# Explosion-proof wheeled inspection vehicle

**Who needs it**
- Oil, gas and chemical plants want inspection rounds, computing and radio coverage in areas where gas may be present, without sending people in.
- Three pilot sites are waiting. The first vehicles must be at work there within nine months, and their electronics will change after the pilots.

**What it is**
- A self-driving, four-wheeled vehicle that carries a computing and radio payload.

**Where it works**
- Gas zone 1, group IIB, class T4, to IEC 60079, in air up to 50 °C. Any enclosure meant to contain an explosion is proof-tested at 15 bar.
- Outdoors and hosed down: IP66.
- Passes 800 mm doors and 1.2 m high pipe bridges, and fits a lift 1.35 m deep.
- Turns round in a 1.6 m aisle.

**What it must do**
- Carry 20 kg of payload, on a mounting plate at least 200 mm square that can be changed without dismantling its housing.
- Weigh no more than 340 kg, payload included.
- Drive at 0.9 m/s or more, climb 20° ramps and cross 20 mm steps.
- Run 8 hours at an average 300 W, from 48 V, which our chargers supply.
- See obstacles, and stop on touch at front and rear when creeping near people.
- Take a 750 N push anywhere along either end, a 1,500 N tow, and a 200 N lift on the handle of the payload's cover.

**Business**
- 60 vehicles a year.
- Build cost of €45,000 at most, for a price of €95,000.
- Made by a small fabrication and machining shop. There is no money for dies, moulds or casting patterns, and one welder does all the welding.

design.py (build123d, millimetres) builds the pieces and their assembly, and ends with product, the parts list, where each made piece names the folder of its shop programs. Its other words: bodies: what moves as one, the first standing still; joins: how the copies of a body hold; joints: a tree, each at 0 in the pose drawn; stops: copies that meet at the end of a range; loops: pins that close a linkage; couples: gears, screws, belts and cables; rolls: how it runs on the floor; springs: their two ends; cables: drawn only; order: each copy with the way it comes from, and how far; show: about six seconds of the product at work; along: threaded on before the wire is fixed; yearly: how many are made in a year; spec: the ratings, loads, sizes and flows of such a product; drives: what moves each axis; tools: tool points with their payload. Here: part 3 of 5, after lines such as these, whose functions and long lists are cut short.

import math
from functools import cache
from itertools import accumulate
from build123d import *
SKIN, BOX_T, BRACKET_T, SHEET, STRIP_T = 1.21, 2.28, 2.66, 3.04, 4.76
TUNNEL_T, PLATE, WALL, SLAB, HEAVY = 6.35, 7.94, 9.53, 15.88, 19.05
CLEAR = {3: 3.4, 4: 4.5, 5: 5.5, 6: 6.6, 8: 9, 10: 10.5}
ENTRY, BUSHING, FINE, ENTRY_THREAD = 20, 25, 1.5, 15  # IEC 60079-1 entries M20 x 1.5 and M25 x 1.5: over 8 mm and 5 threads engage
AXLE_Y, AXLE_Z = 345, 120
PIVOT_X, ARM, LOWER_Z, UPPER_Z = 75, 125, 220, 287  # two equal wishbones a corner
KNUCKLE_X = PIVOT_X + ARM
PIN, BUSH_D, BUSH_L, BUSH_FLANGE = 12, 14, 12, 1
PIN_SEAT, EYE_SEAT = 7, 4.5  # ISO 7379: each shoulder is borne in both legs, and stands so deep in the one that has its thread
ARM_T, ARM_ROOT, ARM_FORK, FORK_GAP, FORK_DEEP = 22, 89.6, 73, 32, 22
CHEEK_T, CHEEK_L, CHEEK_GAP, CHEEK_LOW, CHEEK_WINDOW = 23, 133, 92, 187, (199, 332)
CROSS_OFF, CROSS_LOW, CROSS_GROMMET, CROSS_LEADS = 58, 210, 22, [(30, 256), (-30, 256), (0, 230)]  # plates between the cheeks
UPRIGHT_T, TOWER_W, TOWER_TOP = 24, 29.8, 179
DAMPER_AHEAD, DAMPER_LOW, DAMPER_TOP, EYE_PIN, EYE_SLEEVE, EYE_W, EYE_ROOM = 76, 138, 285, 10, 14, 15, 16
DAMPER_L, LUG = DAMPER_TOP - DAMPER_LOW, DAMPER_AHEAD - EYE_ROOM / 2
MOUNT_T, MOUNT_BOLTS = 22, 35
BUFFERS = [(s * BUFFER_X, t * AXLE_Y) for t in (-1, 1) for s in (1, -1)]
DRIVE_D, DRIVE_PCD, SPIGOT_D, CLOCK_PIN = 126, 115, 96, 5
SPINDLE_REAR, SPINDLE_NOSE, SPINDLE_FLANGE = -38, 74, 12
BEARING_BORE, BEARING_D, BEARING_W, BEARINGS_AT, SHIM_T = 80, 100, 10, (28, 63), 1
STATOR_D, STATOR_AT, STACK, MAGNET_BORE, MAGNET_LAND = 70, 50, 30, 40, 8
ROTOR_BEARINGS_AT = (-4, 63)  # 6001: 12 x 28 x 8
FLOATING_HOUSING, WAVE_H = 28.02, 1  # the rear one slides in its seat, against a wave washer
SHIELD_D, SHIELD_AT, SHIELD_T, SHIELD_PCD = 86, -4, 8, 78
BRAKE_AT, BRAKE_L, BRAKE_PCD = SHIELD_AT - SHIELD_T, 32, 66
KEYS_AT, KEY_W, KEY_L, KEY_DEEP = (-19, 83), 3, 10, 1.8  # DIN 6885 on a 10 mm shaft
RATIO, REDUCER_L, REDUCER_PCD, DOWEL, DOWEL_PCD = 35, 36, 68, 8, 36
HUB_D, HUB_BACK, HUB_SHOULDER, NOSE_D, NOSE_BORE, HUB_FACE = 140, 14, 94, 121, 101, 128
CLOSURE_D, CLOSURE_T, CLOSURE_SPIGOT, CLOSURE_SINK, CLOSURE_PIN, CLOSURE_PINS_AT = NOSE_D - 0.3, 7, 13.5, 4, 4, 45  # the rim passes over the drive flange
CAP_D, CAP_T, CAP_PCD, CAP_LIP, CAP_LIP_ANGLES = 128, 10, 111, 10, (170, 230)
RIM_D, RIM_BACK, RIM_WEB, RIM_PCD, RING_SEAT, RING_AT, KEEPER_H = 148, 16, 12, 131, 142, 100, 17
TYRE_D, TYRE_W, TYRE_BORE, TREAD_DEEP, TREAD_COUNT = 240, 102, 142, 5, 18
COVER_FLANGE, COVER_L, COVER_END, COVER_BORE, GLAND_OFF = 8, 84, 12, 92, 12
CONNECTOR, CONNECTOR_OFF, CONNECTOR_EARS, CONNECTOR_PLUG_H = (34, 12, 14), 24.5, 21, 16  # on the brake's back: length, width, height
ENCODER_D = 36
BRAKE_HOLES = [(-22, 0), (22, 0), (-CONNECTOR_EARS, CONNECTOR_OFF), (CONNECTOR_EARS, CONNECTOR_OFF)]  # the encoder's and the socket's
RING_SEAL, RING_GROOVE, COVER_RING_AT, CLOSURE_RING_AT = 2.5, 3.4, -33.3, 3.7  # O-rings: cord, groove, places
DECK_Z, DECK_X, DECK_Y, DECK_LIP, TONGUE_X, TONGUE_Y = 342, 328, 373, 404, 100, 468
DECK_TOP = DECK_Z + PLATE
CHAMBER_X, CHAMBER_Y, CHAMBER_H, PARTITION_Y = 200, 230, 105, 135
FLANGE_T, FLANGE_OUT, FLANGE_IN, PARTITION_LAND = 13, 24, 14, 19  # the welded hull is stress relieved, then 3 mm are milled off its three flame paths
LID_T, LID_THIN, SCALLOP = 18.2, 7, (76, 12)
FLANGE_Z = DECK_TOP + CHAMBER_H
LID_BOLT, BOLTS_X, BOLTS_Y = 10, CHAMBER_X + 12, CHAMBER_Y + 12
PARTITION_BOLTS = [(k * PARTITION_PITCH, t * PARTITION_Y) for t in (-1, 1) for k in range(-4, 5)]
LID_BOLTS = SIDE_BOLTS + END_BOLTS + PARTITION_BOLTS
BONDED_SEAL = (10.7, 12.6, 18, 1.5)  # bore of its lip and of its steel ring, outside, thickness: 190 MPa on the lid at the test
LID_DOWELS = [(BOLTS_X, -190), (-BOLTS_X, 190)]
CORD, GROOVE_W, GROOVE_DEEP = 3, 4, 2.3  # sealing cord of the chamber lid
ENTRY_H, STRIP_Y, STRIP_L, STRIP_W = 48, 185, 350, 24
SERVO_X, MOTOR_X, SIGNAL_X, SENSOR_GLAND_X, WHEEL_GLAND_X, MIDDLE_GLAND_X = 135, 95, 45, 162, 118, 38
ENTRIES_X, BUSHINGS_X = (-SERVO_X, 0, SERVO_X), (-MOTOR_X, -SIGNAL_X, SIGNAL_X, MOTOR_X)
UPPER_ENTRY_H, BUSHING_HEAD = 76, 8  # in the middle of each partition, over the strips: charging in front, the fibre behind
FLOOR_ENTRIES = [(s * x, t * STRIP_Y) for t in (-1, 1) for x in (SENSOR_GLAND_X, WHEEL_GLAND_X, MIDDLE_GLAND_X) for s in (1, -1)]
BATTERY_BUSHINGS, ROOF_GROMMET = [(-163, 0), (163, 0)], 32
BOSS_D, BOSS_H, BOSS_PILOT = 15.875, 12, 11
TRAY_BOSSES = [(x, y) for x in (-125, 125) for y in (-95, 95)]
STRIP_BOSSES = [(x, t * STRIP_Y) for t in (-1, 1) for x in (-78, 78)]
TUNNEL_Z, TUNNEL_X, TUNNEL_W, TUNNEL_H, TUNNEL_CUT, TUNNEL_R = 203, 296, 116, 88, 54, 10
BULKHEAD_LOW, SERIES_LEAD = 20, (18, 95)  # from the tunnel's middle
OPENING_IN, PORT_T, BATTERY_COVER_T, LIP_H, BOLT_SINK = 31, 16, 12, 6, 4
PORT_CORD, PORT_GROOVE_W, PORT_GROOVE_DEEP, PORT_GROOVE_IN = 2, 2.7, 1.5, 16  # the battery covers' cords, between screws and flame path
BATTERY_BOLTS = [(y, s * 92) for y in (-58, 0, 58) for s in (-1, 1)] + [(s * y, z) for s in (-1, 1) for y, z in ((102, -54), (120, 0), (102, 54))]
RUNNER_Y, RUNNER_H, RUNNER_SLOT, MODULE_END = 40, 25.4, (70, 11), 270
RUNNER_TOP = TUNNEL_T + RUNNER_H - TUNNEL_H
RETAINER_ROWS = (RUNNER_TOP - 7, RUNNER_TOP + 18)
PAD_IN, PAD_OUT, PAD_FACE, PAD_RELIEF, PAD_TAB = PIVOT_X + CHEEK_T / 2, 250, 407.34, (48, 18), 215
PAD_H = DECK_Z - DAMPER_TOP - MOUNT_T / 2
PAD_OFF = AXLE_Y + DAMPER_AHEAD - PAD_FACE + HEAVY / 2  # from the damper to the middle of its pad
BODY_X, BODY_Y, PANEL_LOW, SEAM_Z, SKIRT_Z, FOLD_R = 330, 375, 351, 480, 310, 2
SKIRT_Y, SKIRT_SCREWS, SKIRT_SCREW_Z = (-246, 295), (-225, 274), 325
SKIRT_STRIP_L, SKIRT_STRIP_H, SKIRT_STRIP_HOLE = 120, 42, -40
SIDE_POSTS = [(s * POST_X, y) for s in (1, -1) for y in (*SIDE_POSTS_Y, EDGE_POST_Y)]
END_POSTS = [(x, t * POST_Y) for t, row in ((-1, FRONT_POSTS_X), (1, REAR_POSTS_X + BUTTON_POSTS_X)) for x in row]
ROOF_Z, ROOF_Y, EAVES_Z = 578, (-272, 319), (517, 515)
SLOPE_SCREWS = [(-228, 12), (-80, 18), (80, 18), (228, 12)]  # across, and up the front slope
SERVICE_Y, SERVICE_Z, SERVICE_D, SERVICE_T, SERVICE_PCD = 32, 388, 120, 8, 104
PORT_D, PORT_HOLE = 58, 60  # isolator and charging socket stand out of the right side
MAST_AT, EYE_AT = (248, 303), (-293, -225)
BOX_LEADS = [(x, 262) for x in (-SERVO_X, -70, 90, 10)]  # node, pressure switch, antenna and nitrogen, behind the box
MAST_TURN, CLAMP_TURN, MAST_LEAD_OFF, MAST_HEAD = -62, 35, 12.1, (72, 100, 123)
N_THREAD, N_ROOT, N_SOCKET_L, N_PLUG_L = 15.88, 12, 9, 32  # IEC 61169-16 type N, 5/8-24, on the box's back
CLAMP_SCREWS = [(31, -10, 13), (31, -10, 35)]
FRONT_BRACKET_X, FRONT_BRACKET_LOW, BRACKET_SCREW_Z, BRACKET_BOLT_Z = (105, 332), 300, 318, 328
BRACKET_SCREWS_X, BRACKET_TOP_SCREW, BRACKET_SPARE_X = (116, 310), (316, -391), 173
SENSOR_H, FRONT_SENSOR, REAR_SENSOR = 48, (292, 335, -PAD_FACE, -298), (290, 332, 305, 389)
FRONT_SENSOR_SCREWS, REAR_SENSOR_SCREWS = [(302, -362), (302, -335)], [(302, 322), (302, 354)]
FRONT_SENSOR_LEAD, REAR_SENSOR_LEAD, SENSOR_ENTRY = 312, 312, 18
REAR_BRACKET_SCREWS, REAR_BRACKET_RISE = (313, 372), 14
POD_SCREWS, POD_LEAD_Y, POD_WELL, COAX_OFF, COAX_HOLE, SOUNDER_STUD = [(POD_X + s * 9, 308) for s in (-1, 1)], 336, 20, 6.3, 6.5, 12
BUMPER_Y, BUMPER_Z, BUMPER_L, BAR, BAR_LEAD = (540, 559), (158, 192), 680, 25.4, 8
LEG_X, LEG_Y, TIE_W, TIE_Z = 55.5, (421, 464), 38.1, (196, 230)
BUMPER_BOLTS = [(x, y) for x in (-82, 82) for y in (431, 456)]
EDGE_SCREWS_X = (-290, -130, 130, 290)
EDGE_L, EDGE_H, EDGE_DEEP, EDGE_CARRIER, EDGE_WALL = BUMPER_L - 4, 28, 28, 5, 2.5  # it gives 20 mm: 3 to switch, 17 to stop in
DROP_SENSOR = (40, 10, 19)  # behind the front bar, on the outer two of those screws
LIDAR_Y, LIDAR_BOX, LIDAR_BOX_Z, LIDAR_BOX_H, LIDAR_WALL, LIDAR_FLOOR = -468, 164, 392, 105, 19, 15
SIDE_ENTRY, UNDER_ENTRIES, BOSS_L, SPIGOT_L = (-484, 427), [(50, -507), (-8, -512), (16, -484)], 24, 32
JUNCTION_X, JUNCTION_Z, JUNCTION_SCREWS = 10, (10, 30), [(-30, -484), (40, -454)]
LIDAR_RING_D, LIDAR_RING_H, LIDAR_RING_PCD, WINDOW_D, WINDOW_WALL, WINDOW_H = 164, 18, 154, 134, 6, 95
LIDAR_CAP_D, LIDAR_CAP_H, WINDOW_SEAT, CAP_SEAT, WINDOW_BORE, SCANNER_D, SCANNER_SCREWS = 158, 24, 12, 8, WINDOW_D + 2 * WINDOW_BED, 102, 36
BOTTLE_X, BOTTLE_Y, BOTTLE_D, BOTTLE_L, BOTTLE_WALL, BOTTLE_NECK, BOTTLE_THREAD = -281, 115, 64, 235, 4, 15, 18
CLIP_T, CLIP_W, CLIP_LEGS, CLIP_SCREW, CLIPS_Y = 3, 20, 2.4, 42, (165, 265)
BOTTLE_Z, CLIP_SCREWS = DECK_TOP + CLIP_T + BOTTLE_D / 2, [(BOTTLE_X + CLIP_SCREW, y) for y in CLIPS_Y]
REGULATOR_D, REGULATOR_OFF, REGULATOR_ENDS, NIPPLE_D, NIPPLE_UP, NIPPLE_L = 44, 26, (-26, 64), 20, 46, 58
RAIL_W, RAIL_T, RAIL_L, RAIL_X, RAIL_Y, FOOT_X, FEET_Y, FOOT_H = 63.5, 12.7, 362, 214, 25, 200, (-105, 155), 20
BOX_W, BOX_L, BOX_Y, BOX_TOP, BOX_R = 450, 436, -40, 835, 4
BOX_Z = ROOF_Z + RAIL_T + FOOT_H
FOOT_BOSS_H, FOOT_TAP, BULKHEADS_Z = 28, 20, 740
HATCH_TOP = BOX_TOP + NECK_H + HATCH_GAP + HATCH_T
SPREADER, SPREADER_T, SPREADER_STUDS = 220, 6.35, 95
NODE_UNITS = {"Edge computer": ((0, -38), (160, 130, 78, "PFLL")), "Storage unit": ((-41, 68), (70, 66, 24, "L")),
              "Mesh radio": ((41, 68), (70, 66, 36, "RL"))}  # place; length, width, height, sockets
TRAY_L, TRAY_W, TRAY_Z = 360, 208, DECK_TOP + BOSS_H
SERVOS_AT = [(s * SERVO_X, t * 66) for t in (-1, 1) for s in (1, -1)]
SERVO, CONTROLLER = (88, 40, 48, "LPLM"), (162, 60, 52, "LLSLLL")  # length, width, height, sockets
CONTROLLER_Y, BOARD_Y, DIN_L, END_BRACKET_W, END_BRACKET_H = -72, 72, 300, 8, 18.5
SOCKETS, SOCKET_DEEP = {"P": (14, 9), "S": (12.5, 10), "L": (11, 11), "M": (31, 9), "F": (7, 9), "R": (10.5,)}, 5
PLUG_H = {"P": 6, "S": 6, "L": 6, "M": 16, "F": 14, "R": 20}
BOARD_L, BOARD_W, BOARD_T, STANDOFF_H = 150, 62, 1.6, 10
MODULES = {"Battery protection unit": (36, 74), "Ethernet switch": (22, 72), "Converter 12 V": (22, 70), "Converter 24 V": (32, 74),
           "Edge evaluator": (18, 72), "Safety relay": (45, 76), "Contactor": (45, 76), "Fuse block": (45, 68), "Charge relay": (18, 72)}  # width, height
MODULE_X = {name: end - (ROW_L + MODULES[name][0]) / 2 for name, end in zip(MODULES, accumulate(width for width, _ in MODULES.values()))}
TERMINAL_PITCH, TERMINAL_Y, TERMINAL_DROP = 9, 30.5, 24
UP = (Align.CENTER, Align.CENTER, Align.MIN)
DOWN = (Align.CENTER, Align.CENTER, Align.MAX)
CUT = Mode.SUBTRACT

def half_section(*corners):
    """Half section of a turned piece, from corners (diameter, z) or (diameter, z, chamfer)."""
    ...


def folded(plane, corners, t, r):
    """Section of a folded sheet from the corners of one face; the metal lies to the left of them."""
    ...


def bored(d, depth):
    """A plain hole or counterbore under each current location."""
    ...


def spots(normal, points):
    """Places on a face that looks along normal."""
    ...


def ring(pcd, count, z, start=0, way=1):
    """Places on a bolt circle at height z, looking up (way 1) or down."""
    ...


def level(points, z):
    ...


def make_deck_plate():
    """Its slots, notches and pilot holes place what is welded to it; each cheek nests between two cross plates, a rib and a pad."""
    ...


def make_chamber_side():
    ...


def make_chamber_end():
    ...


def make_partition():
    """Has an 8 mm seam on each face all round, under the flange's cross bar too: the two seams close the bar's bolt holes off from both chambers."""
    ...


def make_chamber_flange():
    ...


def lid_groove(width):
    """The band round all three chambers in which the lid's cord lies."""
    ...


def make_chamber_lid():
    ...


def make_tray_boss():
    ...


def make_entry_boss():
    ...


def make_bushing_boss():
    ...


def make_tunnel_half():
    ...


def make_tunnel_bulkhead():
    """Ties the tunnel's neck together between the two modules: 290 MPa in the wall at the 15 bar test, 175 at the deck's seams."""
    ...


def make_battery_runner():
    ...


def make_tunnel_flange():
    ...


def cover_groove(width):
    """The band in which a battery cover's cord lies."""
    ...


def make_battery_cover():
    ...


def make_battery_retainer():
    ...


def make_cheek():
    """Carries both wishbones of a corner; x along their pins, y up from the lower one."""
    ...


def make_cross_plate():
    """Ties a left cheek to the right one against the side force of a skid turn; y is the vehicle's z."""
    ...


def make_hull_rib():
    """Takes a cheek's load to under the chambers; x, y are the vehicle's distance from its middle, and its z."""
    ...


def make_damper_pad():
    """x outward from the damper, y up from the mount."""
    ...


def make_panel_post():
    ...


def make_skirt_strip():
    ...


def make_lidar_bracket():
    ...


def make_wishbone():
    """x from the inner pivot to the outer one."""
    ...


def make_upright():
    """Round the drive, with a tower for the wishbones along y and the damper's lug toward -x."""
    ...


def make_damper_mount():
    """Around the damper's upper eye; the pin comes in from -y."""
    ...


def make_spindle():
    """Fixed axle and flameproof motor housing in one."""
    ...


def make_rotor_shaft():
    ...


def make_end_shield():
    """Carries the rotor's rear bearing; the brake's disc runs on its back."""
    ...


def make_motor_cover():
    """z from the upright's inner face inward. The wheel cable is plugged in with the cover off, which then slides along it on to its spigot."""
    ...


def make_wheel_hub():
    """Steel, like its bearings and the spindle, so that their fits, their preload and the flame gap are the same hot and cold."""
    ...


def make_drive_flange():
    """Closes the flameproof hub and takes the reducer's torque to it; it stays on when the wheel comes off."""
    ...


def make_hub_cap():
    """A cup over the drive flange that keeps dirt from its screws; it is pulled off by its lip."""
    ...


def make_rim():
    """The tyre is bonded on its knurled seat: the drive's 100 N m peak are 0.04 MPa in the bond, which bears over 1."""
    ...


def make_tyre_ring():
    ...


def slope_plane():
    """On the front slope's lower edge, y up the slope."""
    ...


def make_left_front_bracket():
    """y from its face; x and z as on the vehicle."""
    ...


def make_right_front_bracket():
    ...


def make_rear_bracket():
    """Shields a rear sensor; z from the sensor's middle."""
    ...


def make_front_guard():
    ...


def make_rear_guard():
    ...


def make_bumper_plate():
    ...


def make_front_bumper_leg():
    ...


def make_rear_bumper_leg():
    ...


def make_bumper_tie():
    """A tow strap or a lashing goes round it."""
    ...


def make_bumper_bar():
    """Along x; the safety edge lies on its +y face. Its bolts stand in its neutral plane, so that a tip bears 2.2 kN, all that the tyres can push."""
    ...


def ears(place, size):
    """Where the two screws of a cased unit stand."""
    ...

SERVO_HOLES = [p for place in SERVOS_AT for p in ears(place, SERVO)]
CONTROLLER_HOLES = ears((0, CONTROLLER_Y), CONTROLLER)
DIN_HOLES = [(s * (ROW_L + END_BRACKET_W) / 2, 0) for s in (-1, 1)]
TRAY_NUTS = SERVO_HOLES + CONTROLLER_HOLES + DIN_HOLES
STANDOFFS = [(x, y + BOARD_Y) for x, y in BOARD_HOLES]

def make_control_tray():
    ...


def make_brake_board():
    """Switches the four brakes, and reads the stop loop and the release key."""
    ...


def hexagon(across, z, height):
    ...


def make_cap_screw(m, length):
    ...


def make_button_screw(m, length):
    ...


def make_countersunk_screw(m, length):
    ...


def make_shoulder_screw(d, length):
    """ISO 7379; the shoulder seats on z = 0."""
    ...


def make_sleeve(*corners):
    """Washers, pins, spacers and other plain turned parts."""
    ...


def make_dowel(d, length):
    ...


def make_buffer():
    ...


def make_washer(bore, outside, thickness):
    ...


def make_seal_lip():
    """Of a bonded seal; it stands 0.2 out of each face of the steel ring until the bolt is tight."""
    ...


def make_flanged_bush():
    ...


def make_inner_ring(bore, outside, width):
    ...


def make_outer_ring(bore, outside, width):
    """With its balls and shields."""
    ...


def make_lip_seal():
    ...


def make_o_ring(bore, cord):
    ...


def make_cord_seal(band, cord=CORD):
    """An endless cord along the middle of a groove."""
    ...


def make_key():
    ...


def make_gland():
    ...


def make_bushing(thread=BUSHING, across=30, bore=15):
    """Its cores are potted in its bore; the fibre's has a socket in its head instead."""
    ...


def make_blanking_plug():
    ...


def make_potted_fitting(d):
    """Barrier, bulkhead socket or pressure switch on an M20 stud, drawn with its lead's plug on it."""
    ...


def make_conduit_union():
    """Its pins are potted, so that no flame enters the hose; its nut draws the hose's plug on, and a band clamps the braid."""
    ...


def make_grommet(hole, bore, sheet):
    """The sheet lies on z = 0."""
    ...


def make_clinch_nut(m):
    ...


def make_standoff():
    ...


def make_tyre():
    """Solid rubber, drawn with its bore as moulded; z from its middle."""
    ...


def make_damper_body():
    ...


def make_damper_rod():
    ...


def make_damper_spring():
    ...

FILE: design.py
def make_stator():
    """z = 0 on the end face that seats on the shoulder; the leads leave at +z."""
    with BuildPart() as stator:
        revolve(half_section((51, 0), (STATOR_D, 0), (STATOR_D, STACK), (51, STACK)))
        with Locations((0, 0, STACK / 2)), PolarLocations(25.5, 18):
            Box(2.4, 1.2, STACK, mode=CUT)
    return stator.part


def make_windings():
    with BuildPart() as windings:
        revolve(half_section((53.6, 0), (66, 0), (66, -5, 1.5), (53.6, -5, 1.5)))
        revolve(half_section((53.6, STACK), (66, STACK), (66, STACK + 5, 1.5), (53.6, STACK + 5, 1.5)))
        revolve(half_section((53.6, STACK + 5), (64, STACK + 5), (64, STACK + 6.2), (53.6, STACK + 6.2)))  # Hall sensor board
    return windings.part


def make_magnet_ring():
    with BuildPart() as rotor:
        revolve(half_section((MAGNET_BORE, -2), (49.8, -2), (49.8, STACK + 2), (MAGNET_BORE, STACK + 2)))
        with Locations((0, 0, STACK / 2)), PolarLocations(24.9, 20):
            Box(5, 0.5, STACK + 4, mode=CUT)
    return rotor.part


def keyway(z, length):
    with Locations((0, 0, z)):
        Box(5 + 1.4, KEY_W, length, align=(Align.MIN, Align.CENTER, Align.MIN), mode=CUT)


def make_brake_body():
    """Coil, springs and armature; z = 0 on the end shield."""
    with BuildPart() as body:
        revolve(half_section((19, 5.6), (75, 5.6), (75, 9.6), (76, 9.6), (76, BRAKE_L, 0.8), (19, BRAKE_L)))
        with PolarLocations(BRAKE_PCD / 2, 3, 30):
            Cylinder(3.5, 6, align=UP)
            Hole(2.15)
        with Locations(*level(BRAKE_HOLES, BRAKE_L)):
            bored(3, 8)
    return body.part


def make_brake_disc():
    with BuildPart() as disc:
        revolve(half_section((10, 0.05), (57, 0.05), (57, 5.55), (18, 5.55), (18, 14), (10, 14)))
        keyway(0, 14)
    return disc.part


def make_encoder_body():
    with BuildPart() as body:
        with BuildSketch():
            SlotOverall(52, 12)
        extrude(amount=3)
        Cylinder(ENCODER_D / 2, 15, align=UP)
        Cylinder(13.5, 13.5, align=UP, mode=CUT)
        with Locations(*BRAKE_HOLES[:2]):
            Hole(CLEAR[3] / 2)
    return body.part


def make_drive_socket():
    """Takes all leads of a drive: three power contacts and twelve small ones."""
    length, width, height = CONNECTOR
    with BuildPart() as body:
        with BuildSketch():
            SlotOverall(2 * CONNECTOR_EARS + 8, 8)
        extrude(amount=3)
        Box(length, width, height, align=UP)
        extrude(keyed(height, length - 3, width - 3), amount=-SOCKET_DEEP, mode=CUT)
        with Locations((-CONNECTOR_EARS, 0), (CONNECTOR_EARS, 0)):
            Hole(CLEAR[3] / 2)
    return body.part


def make_drive_plug():
    """Its hood reaches over the encoder, to in line with the cover's gland."""
    length, width, _ = CONNECTOR
    with BuildPart() as body:
        Box(length, width, CONNECTOR_PLUG_H, align=UP)
        with Locations((0, 0, CONNECTOR_PLUG_H)):
            Box(18, CONNECTOR_OFF - GLAND_OFF + 8, CONNECTOR_PLUG_H - 3, align=(Align.CENTER, Align.MAX, Align.MAX))
        extrude(keyed(0, length - 3, width - 3), amount=-SOCKET_DEEP)
    return body.part


def make_encoder_ring():
    return make_sleeve((8, 1), (15, 1), (15, 5), (26, 5), (26, 11), (8, 11))


def make_reducer_housing():
    """Ring gear of both stages; z = 0 on the spindle's nose."""
    with BuildPart() as housing:
        revolve(half_section((24, -2.9), (27.97, -2.9, 0.4), (27.97, 0), (86, 0), (86, REDUCER_L, 1), (56, REDUCER_L), (56, 3), (24, 3)))
        with Locations(*ring(REDUCER_PCD, 6, REDUCER_L)):
            CounterBoreHole(CLEAR[5] / 2, 4.75, 10)
    return housing.part


def make_reducer_sun():
    with BuildPart() as sun:
        revolve(half_section((10, -2), (16, -2), (16, 20), (10, 20)))
        keyway(-2, 22)
    return sun.part


def make_reducer_carrier():
    """Planets and output flange."""
    with BuildPart() as carrier:
        revolve(half_section((16.2, 3.1), (55.9, 3.1), (55.9, REDUCER_L + 4, 0.5), (0, REDUCER_L + 4), (0, 20.1), (16.2, 20.1)))
        with Locations(*ring(DOWEL_PCD, 3, REDUCER_L + 4)):
            bored(DOWEL + 0.05, 10)
    return carrier.part


# ---------------------------------------------------------------- bought electrics and sensors

def make_battery_module():
    """Eight cells in an aluminium case; x outward, z from the tunnel's middle."""
    with BuildPart() as module:
        with BuildSketch(Plane.YZ.offset(MODULE_END)):
            side = [(66, RUNNER_TOP), (96, -26), (96, 26), (54, 68)]
            Polygon(*side, *[(-y, z) for y, z in side[::-1]], align=None)
        extrude(amount=4 - MODULE_END)
        with Locations((MODULE_END, 0, 30)):
            Box(24, 56, 26)  # keyed power and sensing socket
        with Locations(*spots((1, 0, 0), [(MODULE_END, s * RUNNER_Y, RETAINER_ROWS[1]) for s in (-1, 1)])):
            bored(5, 11)
    return module.part


def keyed(z, length, width):
    """Outline of a plug; the cut corner lets it in one way only."""
    with BuildSketch(Plane.XY.offset(z)) as outline:
        Rectangle(length, width)
        chamfer(outline.vertices().group_by(Axis.X)[0].sort_by(Axis.Y)[0], 2.5)
    return outline.sketch


def plug_outline(kind, z):
    if kind != "R":
        return keyed(z, *SOCKETS[kind])
    with BuildSketch(Plane.XY.offset(z)) as outline:
        Circle(SOCKETS[kind][0] / 2)
    return outline.sketch


def sockets(size):
    """Middles of the row of sockets on top of a cased unit; a drive's motor socket lies across from its row."""
    length, width, height, kinds = size
    count = len(kinds.removesuffix("M"))
    row = [Pos((k - (count - 1) / 2) * (length - 24) / count, width / 2 - 9, height) for k in range(count)]
    return row + [Pos(0, 9 - width / 2, height)] * kinds.count("M")


def make_plug(kind):
    with BuildPart() as plug:
        extrude(plug_outline(kind, -SOCKET_DEEP), amount=SOCKET_DEEP + PLUG_H[kind])
    return plug.part


def make_cased_unit(size, fins=0, fan=0):
    """A case with a screw ear at each end, keyed sockets and cooling fins."""
    length, width, height, kinds = size
    with BuildPart() as unit:
        with BuildSketch():
            RectangleRounded(length, width, 3)
        extrude(amount=3)
        with BuildSketch():
            RectangleRounded(length - 20, width, 3)
        extrude(amount=height)
        if fins:
            with Locations((0, -18, height)), GridLocations((length - 26) / fins, 0, fins, 1):
                Box((length - 26) / fins - 2.5, width, 0.15 * height, align=DOWN, mode=CUT)
        for place, kind in zip(sockets(size), kinds):
            extrude(place * plug_outline(kind, -SOCKET_DEEP), amount=SOCKET_DEEP, mode=CUT)
        if fan:
            with Locations((0, -18, height)):
                Box(fan, fan, 15, align=UP)
            with BuildSketch(Plane.XY.offset(height)):
                with Locations((0, -18)):
                    Circle(fan / 2 - 2)
                    Circle(fan / 5, mode=CUT)
                    Rectangle(fan, 3, mode=CUT)
                    Rectangle(3, fan, mode=CUT)
            extrude(amount=15, mode=CUT)
        with Locations(*ears((0, 0), size)):
            Hole(CLEAR[4] / 2)
    return unit.part


def make_din_rail():
    with BuildPart() as rail:  # EN 60715 top hat, 35 x 7.5
        extrude(folded(Plane.YZ, [(-17.5, 6.5), (-13.5, 6.5), (-13.5, 0), (13.5, 0), (13.5, 6.5), (17.5, 6.5)], 1, 0.4), amount=DIN_L / 2, both=True)
        with Locations(*DIN_HOLES):
            Hole(CLEAR[4] / 2)
    return rail.part


def make_rail_module(width, height, fibre):
    """A case whose foot clips round the 35 mm rail; terminals on both shoulders, a fibre port on top."""
    with BuildPart() as module:
        with BuildSketch(Plane.YZ):
            side = [(17.5, 7.5), (17.5, 6.5), (15.5, 6.5), (15.5, 4), (38, 4), (38, height - TERMINAL_DROP), (23, height - TERMINAL_DROP), (23, height)]
            Polygon(*side, *[(-y, z) for y, z in side[::-1]], align=None)
        extrude(amount=width / 2, both=True)
        with Locations((0, 0, height - TERMINAL_DROP)), GridLocations(TERMINAL_PITCH, 2 * TERMINAL_Y, width // TERMINAL_PITCH, 2):
            bored(7.5, 2)
        if fibre:
            extrude(plug_outline("F", height), amount=-SOCKET_DEEP, mode=CUT)
    return module.part


def make_end_bracket():
    with BuildPart() as bracket:
        Box(END_BRACKET_W, 24, 7, align=UP)
        with Locations((0, 0, 6.5)):
            Box(END_BRACKET_W, 44, END_BRACKET_H - 6.5, align=UP)
        Hole(CLEAR[4] / 2)
    return bracket.part

def make_terminal_strip():
    middle, feet = ENTRY_H - BOSS_H, [(x, 0) for x, _ in STRIP_BOSSES[:2]]
    with BuildPart() as strip:
        with Locations((0, 0, middle)):
            Box(STRIP_L, STRIP_W, STRIP_W)
        with Locations(*feet):
            Cylinder(8, middle, align=UP)
        with Locations(*level(feet, middle + STRIP_W / 2)):
            CounterBoreHole(CLEAR[5] / 2, 5.5, middle + STRIP_W / 2 - 6)
        with Locations(*[(x, 0, middle + STRIP_W / 2) for x in range(-165, 166, 11) if abs(abs(x) - feet[1][0]) > 10]):
            bored(6, 4)
    return strip.part


def make_service_fitting(thread, length, handle=0):
    """Flameproof fuse holder, isolator or charging socket, on a potted entry in a chamber's side; holder and socket have their caps on."""
    with BuildPart() as fitting:
        revolve(half_section((0, -ENTRY_THREAD), (thread, -ENTRY_THREAD, 0.8), (thread, 0), (30, 0), (30, length - 90), (52, length - 88), (52, length - 12),
                             (PORT_D, length - 12, 1), (PORT_D, length, 2), (0, length)))
        hexagon(36, 0, 12)
        if handle:
            with Locations((0, 0, length)):
                Box(46, 10, handle, align=UP)
    return fitting.part


def make_button(head, rise):
    """Panel face at z = 0, contacts behind it."""
    with BuildPart() as button:
        revolve(half_section((0, -40), (21, -40), (21, -13), (22, -13), (22, 0), (29.5, 0), (29.5, 11, 1), (18, 11), (18, rise - 8 - head / 4), (head, rise - 8 - head / 4, 1),
                             (head, rise, head / 6), (0, rise)))
    return button.part


def sensor_block(size, screws):
    """z from its middle, so that it turns over for the other side."""
    x0, x1, y0, y1 = size
    with Locations(((x0 + x1) / 2, (y0 + y1) / 2)):
        Box(x1 - x0, y1 - y0, SENSOR_H)
    for s in (-1, 1):
        with Locations(*spots((0, 0, s), level(screws, s * SENSOR_H / 2))):
            bored(5, 12)


def potted_entry(place, way):
    """The sensor's own lead is potted in it, and has no joint before the wiring chamber."""
    with BuildSketch(Plane(place, x_dir=(0, 0, 1), z_dir=(0, way, 0))) as flats:
        RegularPolygon(10, 6, major_radius=False)
    extrude(flats.sketch, amount=8)
    with Locations(*spots((0, way, 0), [place])):
        Cylinder(8, SENSOR_ENTRY, align=UP)


def make_front_sensor():
    with BuildPart() as sensor:
        sensor_block(FRONT_SENSOR, FRONT_SENSOR_SCREWS)
        with Locations(*spots((0, -1, 0), [(BRACKET_SCREWS_X[1], FRONT_SENSOR[2], 0)])):
            bored(5, 12)
        potted_entry((FRONT_SENSOR_LEAD, FRONT_SENSOR[3], 0), 1)
    return sensor.part


def make_sensor_face():
    with BuildPart() as face:
        with BuildSketch():
            RectangleRounded(36, SENSOR_H - 4, 4)
        extrude(amount=3)
        with Locations((0, 0, 3)):
            bored(10, 1)
    return face.part


def make_rear_sensor():
    with BuildPart() as sensor:
        sensor_block(REAR_SENSOR, REAR_SENSOR_SCREWS)
        with Locations(*spots((1, 0, 0), [(REAR_SENSOR[1], y, s * REAR_BRACKET_RISE) for y in REAR_BRACKET_SCREWS for s in (-1, 1)])):
            bored(5, 11)
        with Locations(*spots((0, 1, 0), [(REAR_SENSOR[0] + 14, REAR_SENSOR[3], 0)])):
            bored(18, 2)
        potted_entry((REAR_SENSOR_LEAD, REAR_SENSOR[2], 0), -1)
    return sensor.part


def make_safety_edge():
    """Hollow rubber with closed ends; y = 0 on its carrier."""
    with BuildPart() as edge:
        for wall, mode in ((0, Mode.ADD), (EDGE_WALL, CUT)):
            with BuildSketch(Plane.YZ) as section:
                Rectangle(EDGE_DEEP - EDGE_CARRIER - wall, EDGE_H - 2 * wall, align=(Align.MIN, Align.CENTER))
                fillet(section.vertices().group_by(Axis.X)[-1], 11 - wall)
            extrude(amount=EDGE_L / 2 - wall, both=True, mode=mode)
    return edge.part


def make_edge_carrier():
    """y = 0 on the bumper bar; the screws end inside it."""
    with BuildPart() as carrier:
        Box(EDGE_L, EDGE_CARRIER, EDGE_H, align=(Align.CENTER, Align.MIN, Align.CENTER))
        with Locations(*spots((0, -1, 0), [(x, 0, 0) for x in EDGE_SCREWS_X])):
            bored(5, EDGE_CARRIER)
    return carrier.part


def make_drop_sensor():
    """Looks down at the floor 180 mm ahead of the front axle; y = 0 on the bumper bar's back, z = 0 on its screw."""
    length, width, height = DROP_SENSOR
    with BuildPart() as sensor:
        with Locations((0, 0, 5)):
            Box(length, width, height, align=(Align.CENTER, Align.MAX, Align.MAX))
        with Locations(*spots((0, -1, 0), [(0, -width, 0)])):
            bored(CLEAR[5], width)
        with Locations(*spots((0, 0, -1), [(x, -width / 2, 5 - height) for x in (-10, 10)])):
            bored(5, 1)  # sending and receiving lens
    return sensor.part


def make_junction_block():
    """Stands over the lidar box's entries; x and y as on the vehicle."""
    with BuildPart() as block:
        with BuildSketch(Plane.XY.offset(JUNCTION_Z[0])):
            with Locations((JUNCTION_X, SIDE_ENTRY[0])):
                RectangleRounded(96, 76, 16)
        extrude(amount=JUNCTION_Z[1] - JUNCTION_Z[0])
        with Locations(*JUNCTION_SCREWS):
            Cylinder(6, JUNCTION_Z[0], align=UP)
        with Locations(*level(JUNCTION_SCREWS, JUNCTION_Z[1])):
            CounterBoreHole(CLEAR[4] / 2, 4, JUNCTION_Z[1] - 9)
    return block.part


def make_lidar_window():
    return make_washer(WINDOW_D - 2 * WINDOW_WALL, WINDOW_D, WINDOW_H)


def make_scanner_base():
    with BuildPart() as base:
        revolve(half_section((0, 0), (SCANNER_D, 0), (SCANNER_D, 24, 2), (12, 24), (12, 72), (0, 72)))
        with Locations(*spots((0, 0, -1), [(s * SCANNER_SCREWS, 0, 0) for s in (-1, 1)])):
            bored(5, 10)
    return base.part


def make_scanner_head():
    with BuildPart() as head:
        revolve(half_section((12.1, 24.1), (96, 24.1), (96, 81, 3), (0, 81), (0, 72.1), (12.1, 72.1)))
        with Locations(*spots((0, -1, 0), [(x, -48, 56) for x in (-16, 16)])):
            bored(26, 14)  # sending and receiving lens
    return head.part


def make_antenna():
    """Its tail is potted in the ferrule."""
    return make_sleeve((0, 0), (36, 0), (36, 28), (30, 30), (30, 36), (38, 40), (38, 322), (42, 324), (42, 372, 4), (0, 372))


def make_antenna_plug():
    """z = 0 on the root of the socket; its nut stands free behind the box."""
    with BuildPart() as plug:
        revolve(half_section((N_THREAD, 1), (20, 1), (20, 20), (14, 20), (14, N_PLUG_L, 1), (0, N_PLUG_L), (0, N_SOCKET_L), (N_THREAD, N_SOCKET_L)))
        hexagon(20, 12, 8)
    return plug.part


def make_antenna_clamp():
    with BuildPart() as clamp:
        Cylinder(23, 48, align=UP)
        with Locations((26, 0, 24)):
            Box(26, 20, 40)
            Box(40, 2, 48, mode=CUT)
        Hole(18)
        with Locations(*spots((0, -1, 0), CLAMP_SCREWS)):
            bored(CLEAR[5], 10)
            bored(5, 20)
        with BuildSketch(Plane.XZ):
            with Locations((CLAMP_SCREWS[0][0], 24)):
                SlotOverall(12, 6, rotation=90)
        extrude(amount=10, both=True, mode=CUT)
    return clamp.part


def make_sounder():
    return make_sleeve((0, -SOUNDER_STUD), (10, -SOUNDER_STUD, 0.8), (10, 0), (46, 0, 1), (56, 22), (56, 26, 1), (50, 26), (30, 12), (0, 12))


def make_nitrogen_bottle():
    """z from its neck's face."""
    with BuildPart() as bottle:
        with BuildSketch(Plane.XZ):
            for wall, mode in ((0, Mode.ADD), (BOTTLE_WALL, CUT)):
                with Locations((0, (BOTTLE_NECK + BOTTLE_L) / 2)):
                    RectangleRounded(BOTTLE_D - 2 * wall, BOTTLE_L - BOTTLE_NECK - 2 * wall, 28 - wall, mode=mode)
            split(bisect_by=Plane.YZ)
        revolve(axis=Axis.Z)
        Cylinder(14, BOTTLE_NECK + BOTTLE_WALL, align=UP)
        Cylinder(BOTTLE_THREAD / 2, BOTTLE_NECK + 2 * BOTTLE_WALL, align=UP, mode=CUT)
    return bottle.part


def make_gas_regulator():
    """Screws into the bottle, which lies toward +y; its fill nipple looks to -x, its hose leaves upward."""
    low, high = REGULATOR_ENDS
    with BuildPart() as regulator:
        with Locations((0, -REGULATOR_OFF, low)):
            Cylinder(REGULATOR_D / 2, high - low, align=UP)
            Cylinder(6, high - low + 12, align=UP)
        with Locations(Rot(90, 0, 0)):
            Cylinder(14, REGULATOR_OFF, align=UP)
            Cylinder(BOTTLE_THREAD / 2, BOTTLE_NECK, align=DOWN)
        with Locations(*spots((-1, 0, 0), [(0, -REGULATOR_OFF, NIPPLE_UP)])):
            Cylinder(NIPPLE_D / 2, NIPPLE_L, align=UP)
    return regulator.part


def make_bottle_clip():
    """Drawn closed, with its lining; z = 0 on the deck."""
    with BuildPart() as clip:
        with BuildSketch(Plane.XZ):
            Rectangle(CLIP_SCREW + 9, CLIP_LEGS, align=Align.MIN)
            with Locations((0, CLIP_T + BOTTLE_D / 2)):
                Circle(CLIP_T + BOTTLE_D / 2)
                Circle(BOTTLE_D / 2, mode=CUT)
        extrude(amount=CLIP_W / 2, both=True)
        with Locations((CLIP_SCREW, 0, CLIP_LEGS)):
            bored(CLEAR[6], CLIP_LEGS)
    return clip.part


# ---------------------------------------------------------------- where things stand

CORNERS = {"front left": (1, -AXLE_Y), "front right": (-1, -AXLE_Y), "rear left": (1, AXLE_Y), "rear right": (-1, AXLE_Y)}
SIDES = (1, -1)  # left, right
ENDS = (-1, 1)  # front, rear


def frame(origin, x_dir, z_dir):
    return Location(Plane(origin, x_dir=x_dir, z_dir=z_dir))


def across(s, x, y=0, z=0):
    """On side s at x from the middle, looking outward, with its own y up."""
    return frame((s * x, y, z), (0, s, 0), (s, 0, 0))


def endways(t, y, x=0, z=0):
    """At end t at y from the middle, looking outward, with its own y up."""
    return frame((x, t * y, z), (-t, 0, 0), (0, t, 0))


def turned_over(s, z=0):
    """A left-hand piece that is symmetric about height z, laid on side s."""
    return Pos(0, 0, z) * Rot(0, 90 - 90 * s, 0)


def copies(part, places):
    return [place * part for place in places]


def on(frames, places):
    return [f * p for f in frames for p in places]


def at_z(*heights, way=1):
    return [Pos(0, 0, z) * Rot(90 - 90 * way, 0, 0) for z in heights]


def standing(points, z, way=1):
    return spots((0, 0, way), level(points, z))


def both_sides(points):
    return [(s * p[0], *p[1:]) for s in SIDES for p in points]


DRIVES = [across(s, KNUCKLE_X + UPRIGHT_T / 2, y, AXLE_Z) for s, y in CORNERS.values()]
MOTOR_COVERS = on(DRIVES, [Pos(0, 0, -UPRIGHT_T) * Rot(0, 180, 0)])
BRAKES = on(DRIVES, [Pos(0, 0, BRAKE_AT) * Rot(0, 180, 0)])
ARMS = [Pos(s * PIVOT_X, y, z) * turned_over(s) for s, y in CORNERS.values() for z in (LOWER_Z, UPPER_Z)]
DAMPERS = [Pos(s * KNUCKLE_X, y - DAMPER_AHEAD, DAMPER_LOW) for s, y in CORNERS.values()]
MOUNTS = on(DAMPERS, at_z(DAMPER_L))
CHEEKS = [frame((s * PIVOT_X, y, LOWER_Z), (0, -y, 0), (-y, 0, 0)) for s, y in CORNERS.values()]
TUNNEL_ENDS = [across(s, TUNNEL_X, 0, TUNNEL_Z) for s in SIDES]
BUMPERS = [Rot(0, 0, 90 - 90 * t) for t in ENDS]
BARS = [end * Pos(0, y, z) for end, y, z in zip(BUMPERS, BUMPER_Y, BUMPER_Z)]
SERVICE_PORTS = [across(s, BODY_X, SERVICE_Y, SERVICE_Z) for s in SIDES]
SENSOR_Z = DECK_Z - SENSOR_H / 2
SENSOR_SCREWS = both_sides(FRONT_SENSOR_SCREWS) + both_sides(REAR_SENSOR_SCREWS)
LIDAR = Pos(0, LIDAR_Y)
HATCH = Pos(0, BOX_Y, HATCH_TOP)
NODE = Pos(0, BOX_Y, BOX_Z + BOX_T)
NODE_STUDS = [NODE * Pos(s * SPREADER_STUDS, t * SPREADER_STUDS) for s in SIDES for t in ENDS]
FEET = both_sides([(FOOT_X, y) for y in FEET_Y])
TRAY_TOP, ENTRY_Z, LID_TOP = TRAY_Z + SHEET, DECK_TOP + ENTRY_H, FLANGE_Z + FLANGE_T + LID_T
STRAP = endways(1, (TIE_W + sum(LEG_Y)) / 2)
CROSS_PLATES = [endways(1, t * (AXLE_Y + off)) for t in ENDS for off in (CROSS_OFF, -CROSS_OFF)]
MAST = Pos(*MAST_AT, ROOF_Z)
CLAMP = MAST * Pos(0, 0, MAST_HEAD[1]) * Rot(0, 0, CLAMP_TURN)
SERVOS = [Pos(x, y, TRAY_TOP) * Rot(0, 0, 180 * (y > 0)) for x, y in SERVOS_AT]
UNITS = {"Controller": (Pos(0, CONTROLLER_Y, TRAY_TOP), CONTROLLER), **{f"{corner} drive": (place, SERVO) for corner, place in zip(CORNERS, SERVOS)},
         **{name: (NODE * Pos(x, y, SPREADER_T) * Rot(0, 0, 180 * (y > 0)), size) for name, ((x, y), size) in NODE_UNITS.items()}}
PLUGS = {name: on([place], sockets(size)) for name, (place, size) in UNITS.items()}
KEYED = {kind: [(name, place) for name, row in PLUGS.items() for place, own in zip(row, UNITS[name][1][3]) if own == kind] for kind in SOCKETS}
UPPER_ENTRY_Z = DECK_TOP + UPPER_ENTRY_H
UPPER_ENTRIES = [endways(t, PARTITION_Y + WALL / 2, 0, UPPER_ENTRY_Z) for t in ENDS]
FIBRE_PORTS = {"Ethernet switch": Pos(MODULE_X["Ethernet switch"], 0, TRAY_TOP + MODULES["Ethernet switch"][1]), "Fibre bushing": UPPER_ENTRIES[1] * Pos(0, 0, BUSHING_HEAD)}
KEYED["F"] += FIBRE_PORTS.items()
BOTTLE = Pos(BOTTLE_X, BOTTLE_Y, BOTTLE_Z)
BARRIERS, BLANKED = [(-1, SERVO_X), (1, 0), (1, SERVO_X)], [(-1, 0), (-1, -SERVO_X)]  # end, x
BULKHEADS = [endways(1, BOX_Y + BOX_L / 2, x, BULKHEADS_Z) for x, _ in BOX_LEADS]
DRIVE_SOCKETS = on(BRAKES, [Pos(0, CONNECTOR_OFF, BRAKE_L)])
SLOPE_SPOTS = [Location(slope_plane()) * Pos(place) for place in SLOPE_SCREWS]
BAR_BACKS = [Pos(x, -BAR / 2) for x in EDGE_SCREWS_X]


def on_rail(name):
    return Pos(MODULE_X[name], 0, TRAY_TOP) * make_rail_module(*MODULES[name], name in FIBRE_PORTS)


if __name__ == "__main__":
    assembly = Compound(children=[
        Pos(0, 0, DECK_Z) * make_deck_plate(),  # Deck plate-1
        *copies(make_chamber_side(), [frame((x, 0, DECK_TOP), (0, 1, 0), (1, 0, 0)) for x in (CHAMBER_X - WALL, -CHAMBER_X)]),  # Chamber side
        *copies(make_chamber_end(), [endways(t, CHAMBER_Y - WALL, 0, DECK_TOP) for t in ENDS]),  # Chamber end
        *copies(make_partition(), [endways(t, PARTITION_Y - WALL / 2, 0, DECK_TOP) for t in ENDS]),  # Partition
        Pos(0, 0, FLANGE_Z) * make_chamber_flange(),  # Chamber flange-1
        *copies(make_tray_boss(), standing(TRAY_BOSSES + STRIP_BOSSES, DECK_TOP)),  # Tray boss
        *copies(make_entry_boss(), standing(FLOOR_ENTRIES, DECK_Z)),  # Entry boss
        *copies(make_bushing_boss(), standing(BATTERY_BUSHINGS, DECK_TOP, -1)),  # Bushing boss
        across(1, 0, 0, TUNNEL_Z) * make_tunnel_bulkhead(),  # Tunnel bulkhead-1
        across(1, -STRIP_T / 2, 0, TUNNEL_Z) * Pos(SERIES_LEAD) * make_grommet(CROSS_GROMMET, 15, STRIP_T),  # Bulkhead grommet-1
        *copies(make_tunnel_half(), [Pos(0, 0, TUNNEL_Z) * end for end in BUMPERS]),  # Tunnel half
        *copies(make_battery_runner(), [Pos(0, t * RUNNER_Y, TUNNEL_Z + RUNNER_TOP) for t in ENDS]),  # Battery runner
        *copies(make_tunnel_flange(), TUNNEL_ENDS),  # Tunnel flange
        *copies(make_cheek(), CHEEKS),  # Cheek
        *copies(make_cross_plate(), CROSS_PLATES),  # Cross plate
        *copies(make_hull_rib(), [frame((s * PIVOT_X, 0, 0), (0, y, 0), (y, 0, 0)) for s, y in CORNERS.values()]),  # Hull rib
        *copies(make_grommet(CROSS_GROMMET, 15, STRIP_T), on(CROSS_PLATES[:2], standing(CROSS_LEADS, -STRIP_T / 2))),  # Cross plate grommet
        *copies(make_damper_pad(), [frame((s * KNUCKLE_X, y - DAMPER_AHEAD + PAD_OFF, DECK_Z - PAD_H), (s, 0, 0), (0, -s, 0)) for s, y in CORNERS.values()]),  # Damper pad
        *copies(make_panel_post(), [Pos(x, y, DECK_Z) for x, y in SIDE_POSTS] + [Pos(x, y, DECK_Z) * Rot(0, 0, 90) for x, y in END_POSTS]),  # Panel post
        *copies(make_skirt_strip(), [frame((s * (BODY_X - SKIN - STRIP_T / 2) + t * STRIP_T / 2, y + t * SKIRT_STRIP_HOLE, DECK_Z), (0, -t, 0), (-t, 0, 0)) for s in SIDES for t, y in zip(ENDS, SKIRT_SCREWS)]),  # Skirt strip
        endways(-1, -LIDAR_Y - LIDAR_BOX / 2 - WALL, 0, DECK_TOP) * make_lidar_bracket(),  # Lidar bracket-1
        *copies(make_dowel(6, 20), standing(LID_DOWELS, FLANGE_Z + 2)),  # Lid dowel
        Pos(0, 0, FLANGE_Z + FLANGE_T) * make_chamber_lid(),  # Chamber lid-1
        Pos(0, 0, FLANGE_Z + FLANGE_T + GROOVE_DEEP / 2) * make_cord_seal(lid_groove(0.02)),  # Lid seal-1
        *copies(make_washer(*BONDED_SEAL[1:]), standing(PARTITION_BOLTS, LID_TOP)),  # Lid bolt seal
        *copies(make_seal_lip(), standing(PARTITION_BOLTS, LID_TOP)),  # Lid bolt seal lip
        *copies(make_cap_screw(LID_BOLT, 30), [Pos(*p, LID_TOP + BONDED_SEAL[3] * (p in PARTITION_BOLTS)) for p in LID_BOLTS]),  # Lid bolt
        *copies(make_gland(), standing(FLOOR_ENTRIES[:-2], DECK_Z, -1)),  # Floor gland
        endways(1, CHAMBER_Y, -SERVO_X, ENTRY_Z) * make_gland(),  # Wall gland-1
        *copies(make_potted_fitting(22), [endways(t, CHAMBER_Y, x, ENTRY_Z) for t, x in BARRIERS] + standing(FLOOR_ENTRIES[-2:-1], DECK_Z, -1)),  # Entry barrier
        *copies(make_blanking_plug(), [endways(t, CHAMBER_Y, x, ENTRY_Z) for t, x in BLANKED] + standing(FLOOR_ENTRIES[-1:], DECK_Z, -1)),  # Blanking plug
        *copies(make_conduit_union(), [across(1, CHAMBER_X, -STRIP_Y, ENTRY_Z), across(1, LIDAR_BOX / 2 + BOSS_L, *SIDE_ENTRY)]),  # Conduit union
        *copies(make_bushing(), [endways(t, PARTITION_Y + WALL / 2, x, ENTRY_Z) for t in ENDS for x in BUSHINGS_X]),  # Partition bushing
        *copies(make_bushing(), standing(BATTERY_BUSHINGS, DECK_TOP)),  # Battery bushing
        UPPER_ENTRIES[0] * make_bushing(ENTRY, 24, 12),  # Charge bushing-1
        UPPER_ENTRIES[1] * make_bushing(ENTRY, 24, 0),  # Fibre bushing-1
        *copies(make_terminal_strip(), [Pos(0, t * STRIP_Y, TRAY_Z) for t in ENDS]),  # Terminal strip
        *copies(make_cap_screw(5, 16), standing(STRIP_BOSSES, TRAY_Z + 6)),  # Strip screw
        across(-1, CHAMBER_X, -STRIP_Y, ENTRY_Z) * make_service_fitting(ENTRY, 146),  # Charging socket-1
        across(-1, CHAMBER_X, SERVICE_Y, SERVICE_Z) * make_service_fitting(BUSHING, 138, 11),  # Isolator-1
        across(1, CHAMBER_X, SERVICE_Y, SERVICE_Z) * make_service_fitting(BUSHING, 122),  # Main fuse-1

        Pos(0, 0, TRAY_Z) * make_control_tray(),  # Control tray-1
        *copies(make_clinch_nut(4), standing(TRAY_NUTS, TRAY_Z, -1)),  # Tray nut
        *copies(make_clinch_nut(3), standing(STANDOFFS, TRAY_Z, -1)),  # Standoff nut
        *copies(make_cap_screw(5, 12), standing(TRAY_BOSSES, TRAY_TOP)),  # Tray screw
        *copies(make_cased_unit(SERVO), SERVOS),  # Servo drive
        UNITS["Controller"][0] * make_cased_unit(CONTROLLER, 14),  # Controller-1
        *copies(make_plug("L"), [place for _, place in KEYED["L"]]),  # Lead plug
        *copies(make_plug("P"), [place for _, place in KEYED["P"]]),  # Power plug
        *copies(make_plug("S"), [place for _, place in KEYED["S"]]),  # Supply plug
        *copies(make_plug("M"), [place for _, place in KEYED["M"]]),  # Motor plug
        *copies(make_plug("F"), [place for _, place in KEYED["F"]]),  # Fibre plug
        *copies(make_plug("R"), [place for _, place in KEYED["R"]]),  # Radio plug
        *copies(make_cap_screw(4, 10), standing(SERVO_HOLES + CONTROLLER_HOLES, TRAY_TOP + 3)),  # Unit screw
        Pos(0, 0, TRAY_TOP) * make_din_rail(),  # Mounting rail-1
        *copies(make_end_bracket(), standing(DIN_HOLES, TRAY_TOP + 1)),  # End bracket
        *copies(make_cap_screw(4, 25), standing(DIN_HOLES, TRAY_TOP + 1 + END_BRACKET_H)),  # Mounting rail screw
        on_rail("Battery protection unit"),  # Battery protection unit-1
        on_rail("Ethernet switch"),  # Ethernet switch-1
        on_rail("Converter 12 V"),  # Converter 12 V-1
        on_rail("Converter 24 V"),  # Converter 24 V-1
        on_rail("Edge evaluator"),  # Edge evaluator-1
        on_rail("Safety relay"),  # Safety relay-1
        on_rail("Contactor"),  # Contactor-1
        on_rail("Fuse block"),  # Fuse block-1
        on_rail("Charge relay"),  # Charge relay-1
        *copies(make_standoff(), standing(STANDOFFS, TRAY_TOP)),  # Board standoff
        Pos(0, BOARD_Y, TRAY_TOP + STANDOFF_H) * make_brake_board(),  # Brake board-1
        *copies(make_cap_screw(3, 6), standing(STANDOFFS, TRAY_TOP + STANDOFF_H + BOARD_T)),  # Board screw

        *copies(make_battery_module(), [Pos(0, 0, TUNNEL_Z) * Rot(0, 0, 90 - 90 * s) for s in SIDES]),  # Battery module
        *copies(make_battery_retainer(), on(TUNNEL_ENDS, at_z(MODULE_END - TUNNEL_X))),  # Battery retainer
        *copies(make_cap_screw(5, 12), on(TUNNEL_ENDS, [Pos(s * RUNNER_Y, z, MODULE_END - TUNNEL_X + SHEET) for s in SIDES for z in RETAINER_ROWS])),  # Retainer screw
        *copies(make_battery_cover(), on(TUNNEL_ENDS, at_z(PORT_T))),  # Battery cover
        *copies(make_cord_seal(cover_groove(0.02), PORT_CORD), on(TUNNEL_ENDS, at_z(PORT_T + PORT_GROOVE_DEEP / 2))),  # Battery cover seal
        *copies(make_cap_screw(6, 16), on(TUNNEL_ENDS, standing(BATTERY_BOLTS, PORT_T + BATTERY_COVER_T - BOLT_SINK))),  # Battery cover screw

        *copies(make_wishbone(), ARMS),  # Wishbone
        *copies(make_flanged_bush(), on(ARMS, [spots((0, t, 0), [(0, t * ARM_ROOT / 2, 0)])[0] for t in ENDS])),  # Wishbone bush
        *copies(make_shoulder_screw(PIN, 120), on(CHEEKS, spots((-1, 0, 0), [(CHEEK_GAP / 2 + PIN_SEAT, y, 0) for y in (0, UPPER_Z - LOWER_Z)]))),  # Inner pivot
        *copies(make_shoulder_screw(PIN, 60), on(ARMS, spots((0, 1, 0), [(ARM, -FORK_GAP / 2 - PIN_SEAT, 0)]))),  # Outer pivot
        *copies(make_upright(), [across(1, s * KNUCKLE_X, y, AXLE_Z) for s, y in CORNERS.values()]),  # Upright
        *copies(make_flanged_bush(), on(ARMS, [spots((0, t, 0), [(ARM, t * TOWER_W / 2, 0)])[0] for t in ENDS])),  # Upright bush
        *copies(make_buffer(), standing(BUFFERS, DECK_Z, -1)),  # Bump stop
        *copies(make_damper_mount(), MOUNTS),  # Damper mount
        *copies(make_cap_screw(8, 35), on(MOUNTS, standing([(s * MOUNT_BOLTS, PAD_OFF) for s in SIDES], -MOUNT_T / 2, -1))),  # Mount bolt
        *copies(make_damper_body(), DAMPERS),  # Damper body
        *copies(make_damper_rod(), DAMPERS),  # Damper rod
        *copies(make_damper_spring(), DAMPERS),  # Damper spring
        *copies(make_washer(8.2, EYE_SLEEVE, EYE_ROOM), on(DAMPERS, spots((0, -1, 0), [(0, EYE_ROOM / 2, 0)]))),  # Damper sleeve
        *copies(make_washer(8.4, 24, 2), on(DAMPERS, spots((0, -1, 0), [(0, -EYE_ROOM / 2, 0)]))),  # Damper washer
        *copies(make_cap_screw(8, 30), on(DAMPERS, spots((0, -1, 0), [(0, -EYE_ROOM / 2 - 2, 0)]))),  # Lower damper bolt
        *copies(make_shoulder_screw(EYE_PIN, 30), on(MOUNTS, spots((0, -1, 0), [(0, EYE_ROOM / 2 + EYE_SEAT, 0)]))),  # Upper damper pin

        *copies(make_spindle(), DRIVES),  # Spindle
        *copies(make_stator(), on(DRIVES, at_z(STATOR_AT, way=-1))),  # Stator
        *copies(make_windings(), on(DRIVES, at_z(STATOR_AT, way=-1))),  # Windings
        *copies(make_magnet_ring(), on(DRIVES, at_z(STATOR_AT, way=-1))),  # Magnet ring
        *copies(make_rotor_shaft(), DRIVES),  # Rotor shaft
        *copies(make_inner_ring(12, 28, 8), on(DRIVES, at_z(*ROTOR_BEARINGS_AT))),  # Rotor bearing inner
        *copies(make_outer_ring(12, 28, 8), on(DRIVES, at_z(*ROTOR_BEARINGS_AT))),  # Rotor bearing outer
        *copies(make_key(), on(DRIVES, [frame((5 - KEY_DEEP, 0, z), (0, 0, 1), (1, 0, 0)) for z in KEYS_AT])),  # Key
        *copies(make_washer(22, 27.6, WAVE_H), on(DRIVES, at_z(SHIELD_AT - WAVE_H))),  # Wave washer
        *copies(make_end_shield(), DRIVES),  # End shield
        *copies(make_cap_screw(4, 16), on(DRIVES, ring(SHIELD_PCD, 3, BRAKE_AT, way=-1))),  # Shield screw
        *copies(make_brake_body(), BRAKES),  # Brake
        *copies(make_brake_disc(), on(DRIVES, at_z(BRAKE_AT, way=-1))),  # Brake disc
        *copies(make_cap_screw(4, 40), on(BRAKES, ring(BRAKE_PCD, 3, BRAKE_L, 30))),  # Brake screw
        *copies(make_encoder_body(), on(BRAKES, at_z(BRAKE_L))),  # Encoder
        *copies(make_encoder_ring(), on(BRAKES, at_z(BRAKE_L + 0.5))),  # Encoder ring

        *copies(make_drive_socket(), DRIVE_SOCKETS),  # Drive socket
        *copies(make_drive_plug(), on(DRIVE_SOCKETS, at_z(CONNECTOR[2]))),  # Drive plug
        *copies(make_cap_screw(3, 10), on(BRAKES, standing(BRAKE_HOLES, BRAKE_L + 3))),  # Encoder screw
        *copies(make_o_ring(SPIGOT_D - 4, RING_SEAL), on(DRIVES, at_z(COVER_RING_AT))),  # Motor cover O-ring
        *copies(make_motor_cover(), MOTOR_COVERS),  # Motor cover
        *copies(make_cap_screw(5, 40), on(MOTOR_COVERS, ring(DRIVE_PCD, 6, COVER_FLANGE))),  # Drive bolt
        *copies(make_dowel(CLOCK_PIN, 35), on(DRIVES, [Pos(0, -DRIVE_PCD / 2, -(UPRIGHT_T + 35) / 2)])),  # Clocking dowel
        *copies(make_gland(), on(MOTOR_COVERS, [Pos(0, GLAND_OFF, COVER_L)])),  # Drive gland
        *copies(make_inner_ring(BEARING_BORE, BEARING_D, BEARING_W), on(DRIVES, at_z(*BEARINGS_AT))),  # Wheel bearing inner
        *copies(make_outer_ring(BEARING_BORE, BEARING_D, BEARING_W), on(DRIVES, at_z(*BEARINGS_AT))),  # Wheel bearing outer
        *copies(make_lip_seal(), on(DRIVES, at_z(HUB_BACK))),  # Lip seal
        *copies(make_wheel_hub(), DRIVES),  # Wheel hub
        *copies(make_washer(BEARING_BORE + 0.1, 86, SHIM_T), on(DRIVES, at_z(SPINDLE_NOSE - SHIM_T))),  # Preload shim
        *copies(make_reducer_housing(), on(DRIVES, at_z(SPINDLE_NOSE))),  # Reducer housing
        *copies(make_reducer_sun(), on(DRIVES, at_z(SPINDLE_NOSE))),  # Reducer sun
        *copies(make_reducer_carrier(), on(DRIVES, at_z(SPINDLE_NOSE))),  # Reducer carrier
        *copies(make_cap_screw(5, 35), on(DRIVES, ring(REDUCER_PCD, 6, SPINDLE_NOSE + REDUCER_L - 10))),  # Reducer screw
        *copies(make_dowel(CLOSURE_PIN, 12), on(DRIVES, ring(CAP_PCD, 2, HUB_FACE - 7, CLOSURE_PINS_AT))),  # Cap dowel
        *copies(make_drive_flange(), on(DRIVES, at_z(HUB_FACE))),  # Drive flange
        *copies(make_dowel(DOWEL, 20), on(DRIVES, ring(DOWEL_PCD, 3, HUB_FACE - CLOSURE_SPIGOT - 9))),  # Drive dowel
        *copies(make_o_ring(NOSE_BORE - 4, RING_SEAL), on(DRIVES, at_z(HUB_FACE - CLOSURE_SPIGOT + CLOSURE_RING_AT))),  # Hub cap O-ring
        *copies(make_cap_screw(4, 10), on(DRIVES, ring(CAP_PCD, 6, HUB_FACE + CLOSURE_T - CLOSURE_SINK))),  # Drive flange screw
        *copies(make_hub_cap(), on(DRIVES, at_z(HUB_FACE))),  # Hub cap
        *copies(make_countersunk_screw(4, 8), on(DRIVES, ring(CAP_PCD, 6, HUB_FACE + CAP_T, 30))),  # Hub cap screw
        *copies(make_rim(), DRIVES),  # Rim
        *copies(make_tyre(), on(DRIVES, at_z(RIM_BACK + TYRE_W / 2))),  # Tyre
        *copies(make_tyre_ring(), on(DRIVES, at_z(RING_AT))),  # Tyre ring
        *copies(make_cap_screw(5, 20), on(DRIVES, ring(RIM_PCD, 8, HUB_SHOULDER + RIM_WEB))),  # Wheel bolt

        *copies(make_front_sensor(), [turned_over(s, SENSOR_Z) for s in SIDES]),  # Front sensor
        *copies(make_sensor_face(), [across(s, FRONT_SENSOR[1], FRONT_SENSOR[3] - 20, SENSOR_Z) for s in SIDES]),  # Front sensor face
        *copies(make_rear_sensor(), [turned_over(s, SENSOR_Z) for s in SIDES]),  # Rear sensor
        *copies(make_cap_screw(5, 16), standing(SENSOR_SCREWS, DECK_TOP)),  # Sensor screw
        *copies(make_front_guard(), [turned_over(s, DECK_Z - SENSOR_H - SLAB / 2) for s in SIDES]),  # Front guard
        *copies(make_rear_guard(), [turned_over(s, DECK_Z - SENSOR_H - SLAB / 2) for s in SIDES]),  # Rear guard
        *copies(make_button_screw(5, 25), standing(SENSOR_SCREWS, DECK_Z - SENSOR_H - SLAB, -1)),  # Guard screw
        Pos(0, -PAD_FACE - BRACKET_T) * make_left_front_bracket(),  # Left front bracket-1
        Pos(0, -PAD_FACE - BRACKET_T) * make_right_front_bracket(),  # Right front bracket-1
        *copies(make_button_screw(5, 12), spots((0, -1, 0), both_sides([(x, -PAD_FACE - BRACKET_T, BRACKET_SCREW_Z) for x in BRACKET_SCREWS_X]))),  # Front bracket screw
        *copies(make_cap_screw(8, 16), spots((0, -1, 0), both_sides([(KNUCKLE_X, -PAD_FACE - BRACKET_T, BRACKET_BOLT_Z)]))),  # Front bracket bolt
        *copies(make_button_screw(6, 10), standing(both_sides([BRACKET_TOP_SCREW]), DECK_TOP + BRACKET_T)),  # Bracket top screw
        *copies(make_rear_bracket(), [turned_over(s, SENSOR_Z) for s in SIDES]),  # Rear bracket
        *copies(make_button_screw(5, 12), [across(s, REAR_SENSOR[1] + BRACKET_T, y, SENSOR_Z + t * REAR_BRACKET_RISE) for s in SIDES for y in REAR_BRACKET_SCREWS for t in ENDS]),  # Rear bracket screw

        *copies(make_bumper_plate(), on(BUMPERS, at_z(DECK_Z - PLATE))),  # Bumper plate
        *copies(make_front_bumper_leg(), [BUMPERS[0] * across(1, s * LEG_X) for s in SIDES]),  # Front bumper leg
        *copies(make_rear_bumper_leg(), [BUMPERS[1] * across(1, s * LEG_X) for s in SIDES]),  # Rear bumper leg
        *copies(make_bumper_tie(), [Pos(0, t * sum(LEG_Y) / 2, z) for t, z in zip(ENDS, TIE_Z)]),  # Bumper tie
        *copies(make_cap_screw(8, 16), on(BUMPERS, standing(BUMPER_BOLTS, DECK_TOP))),  # Bumper frame bolt
        *copies(make_bumper_bar(), BARS),  # Bumper bar
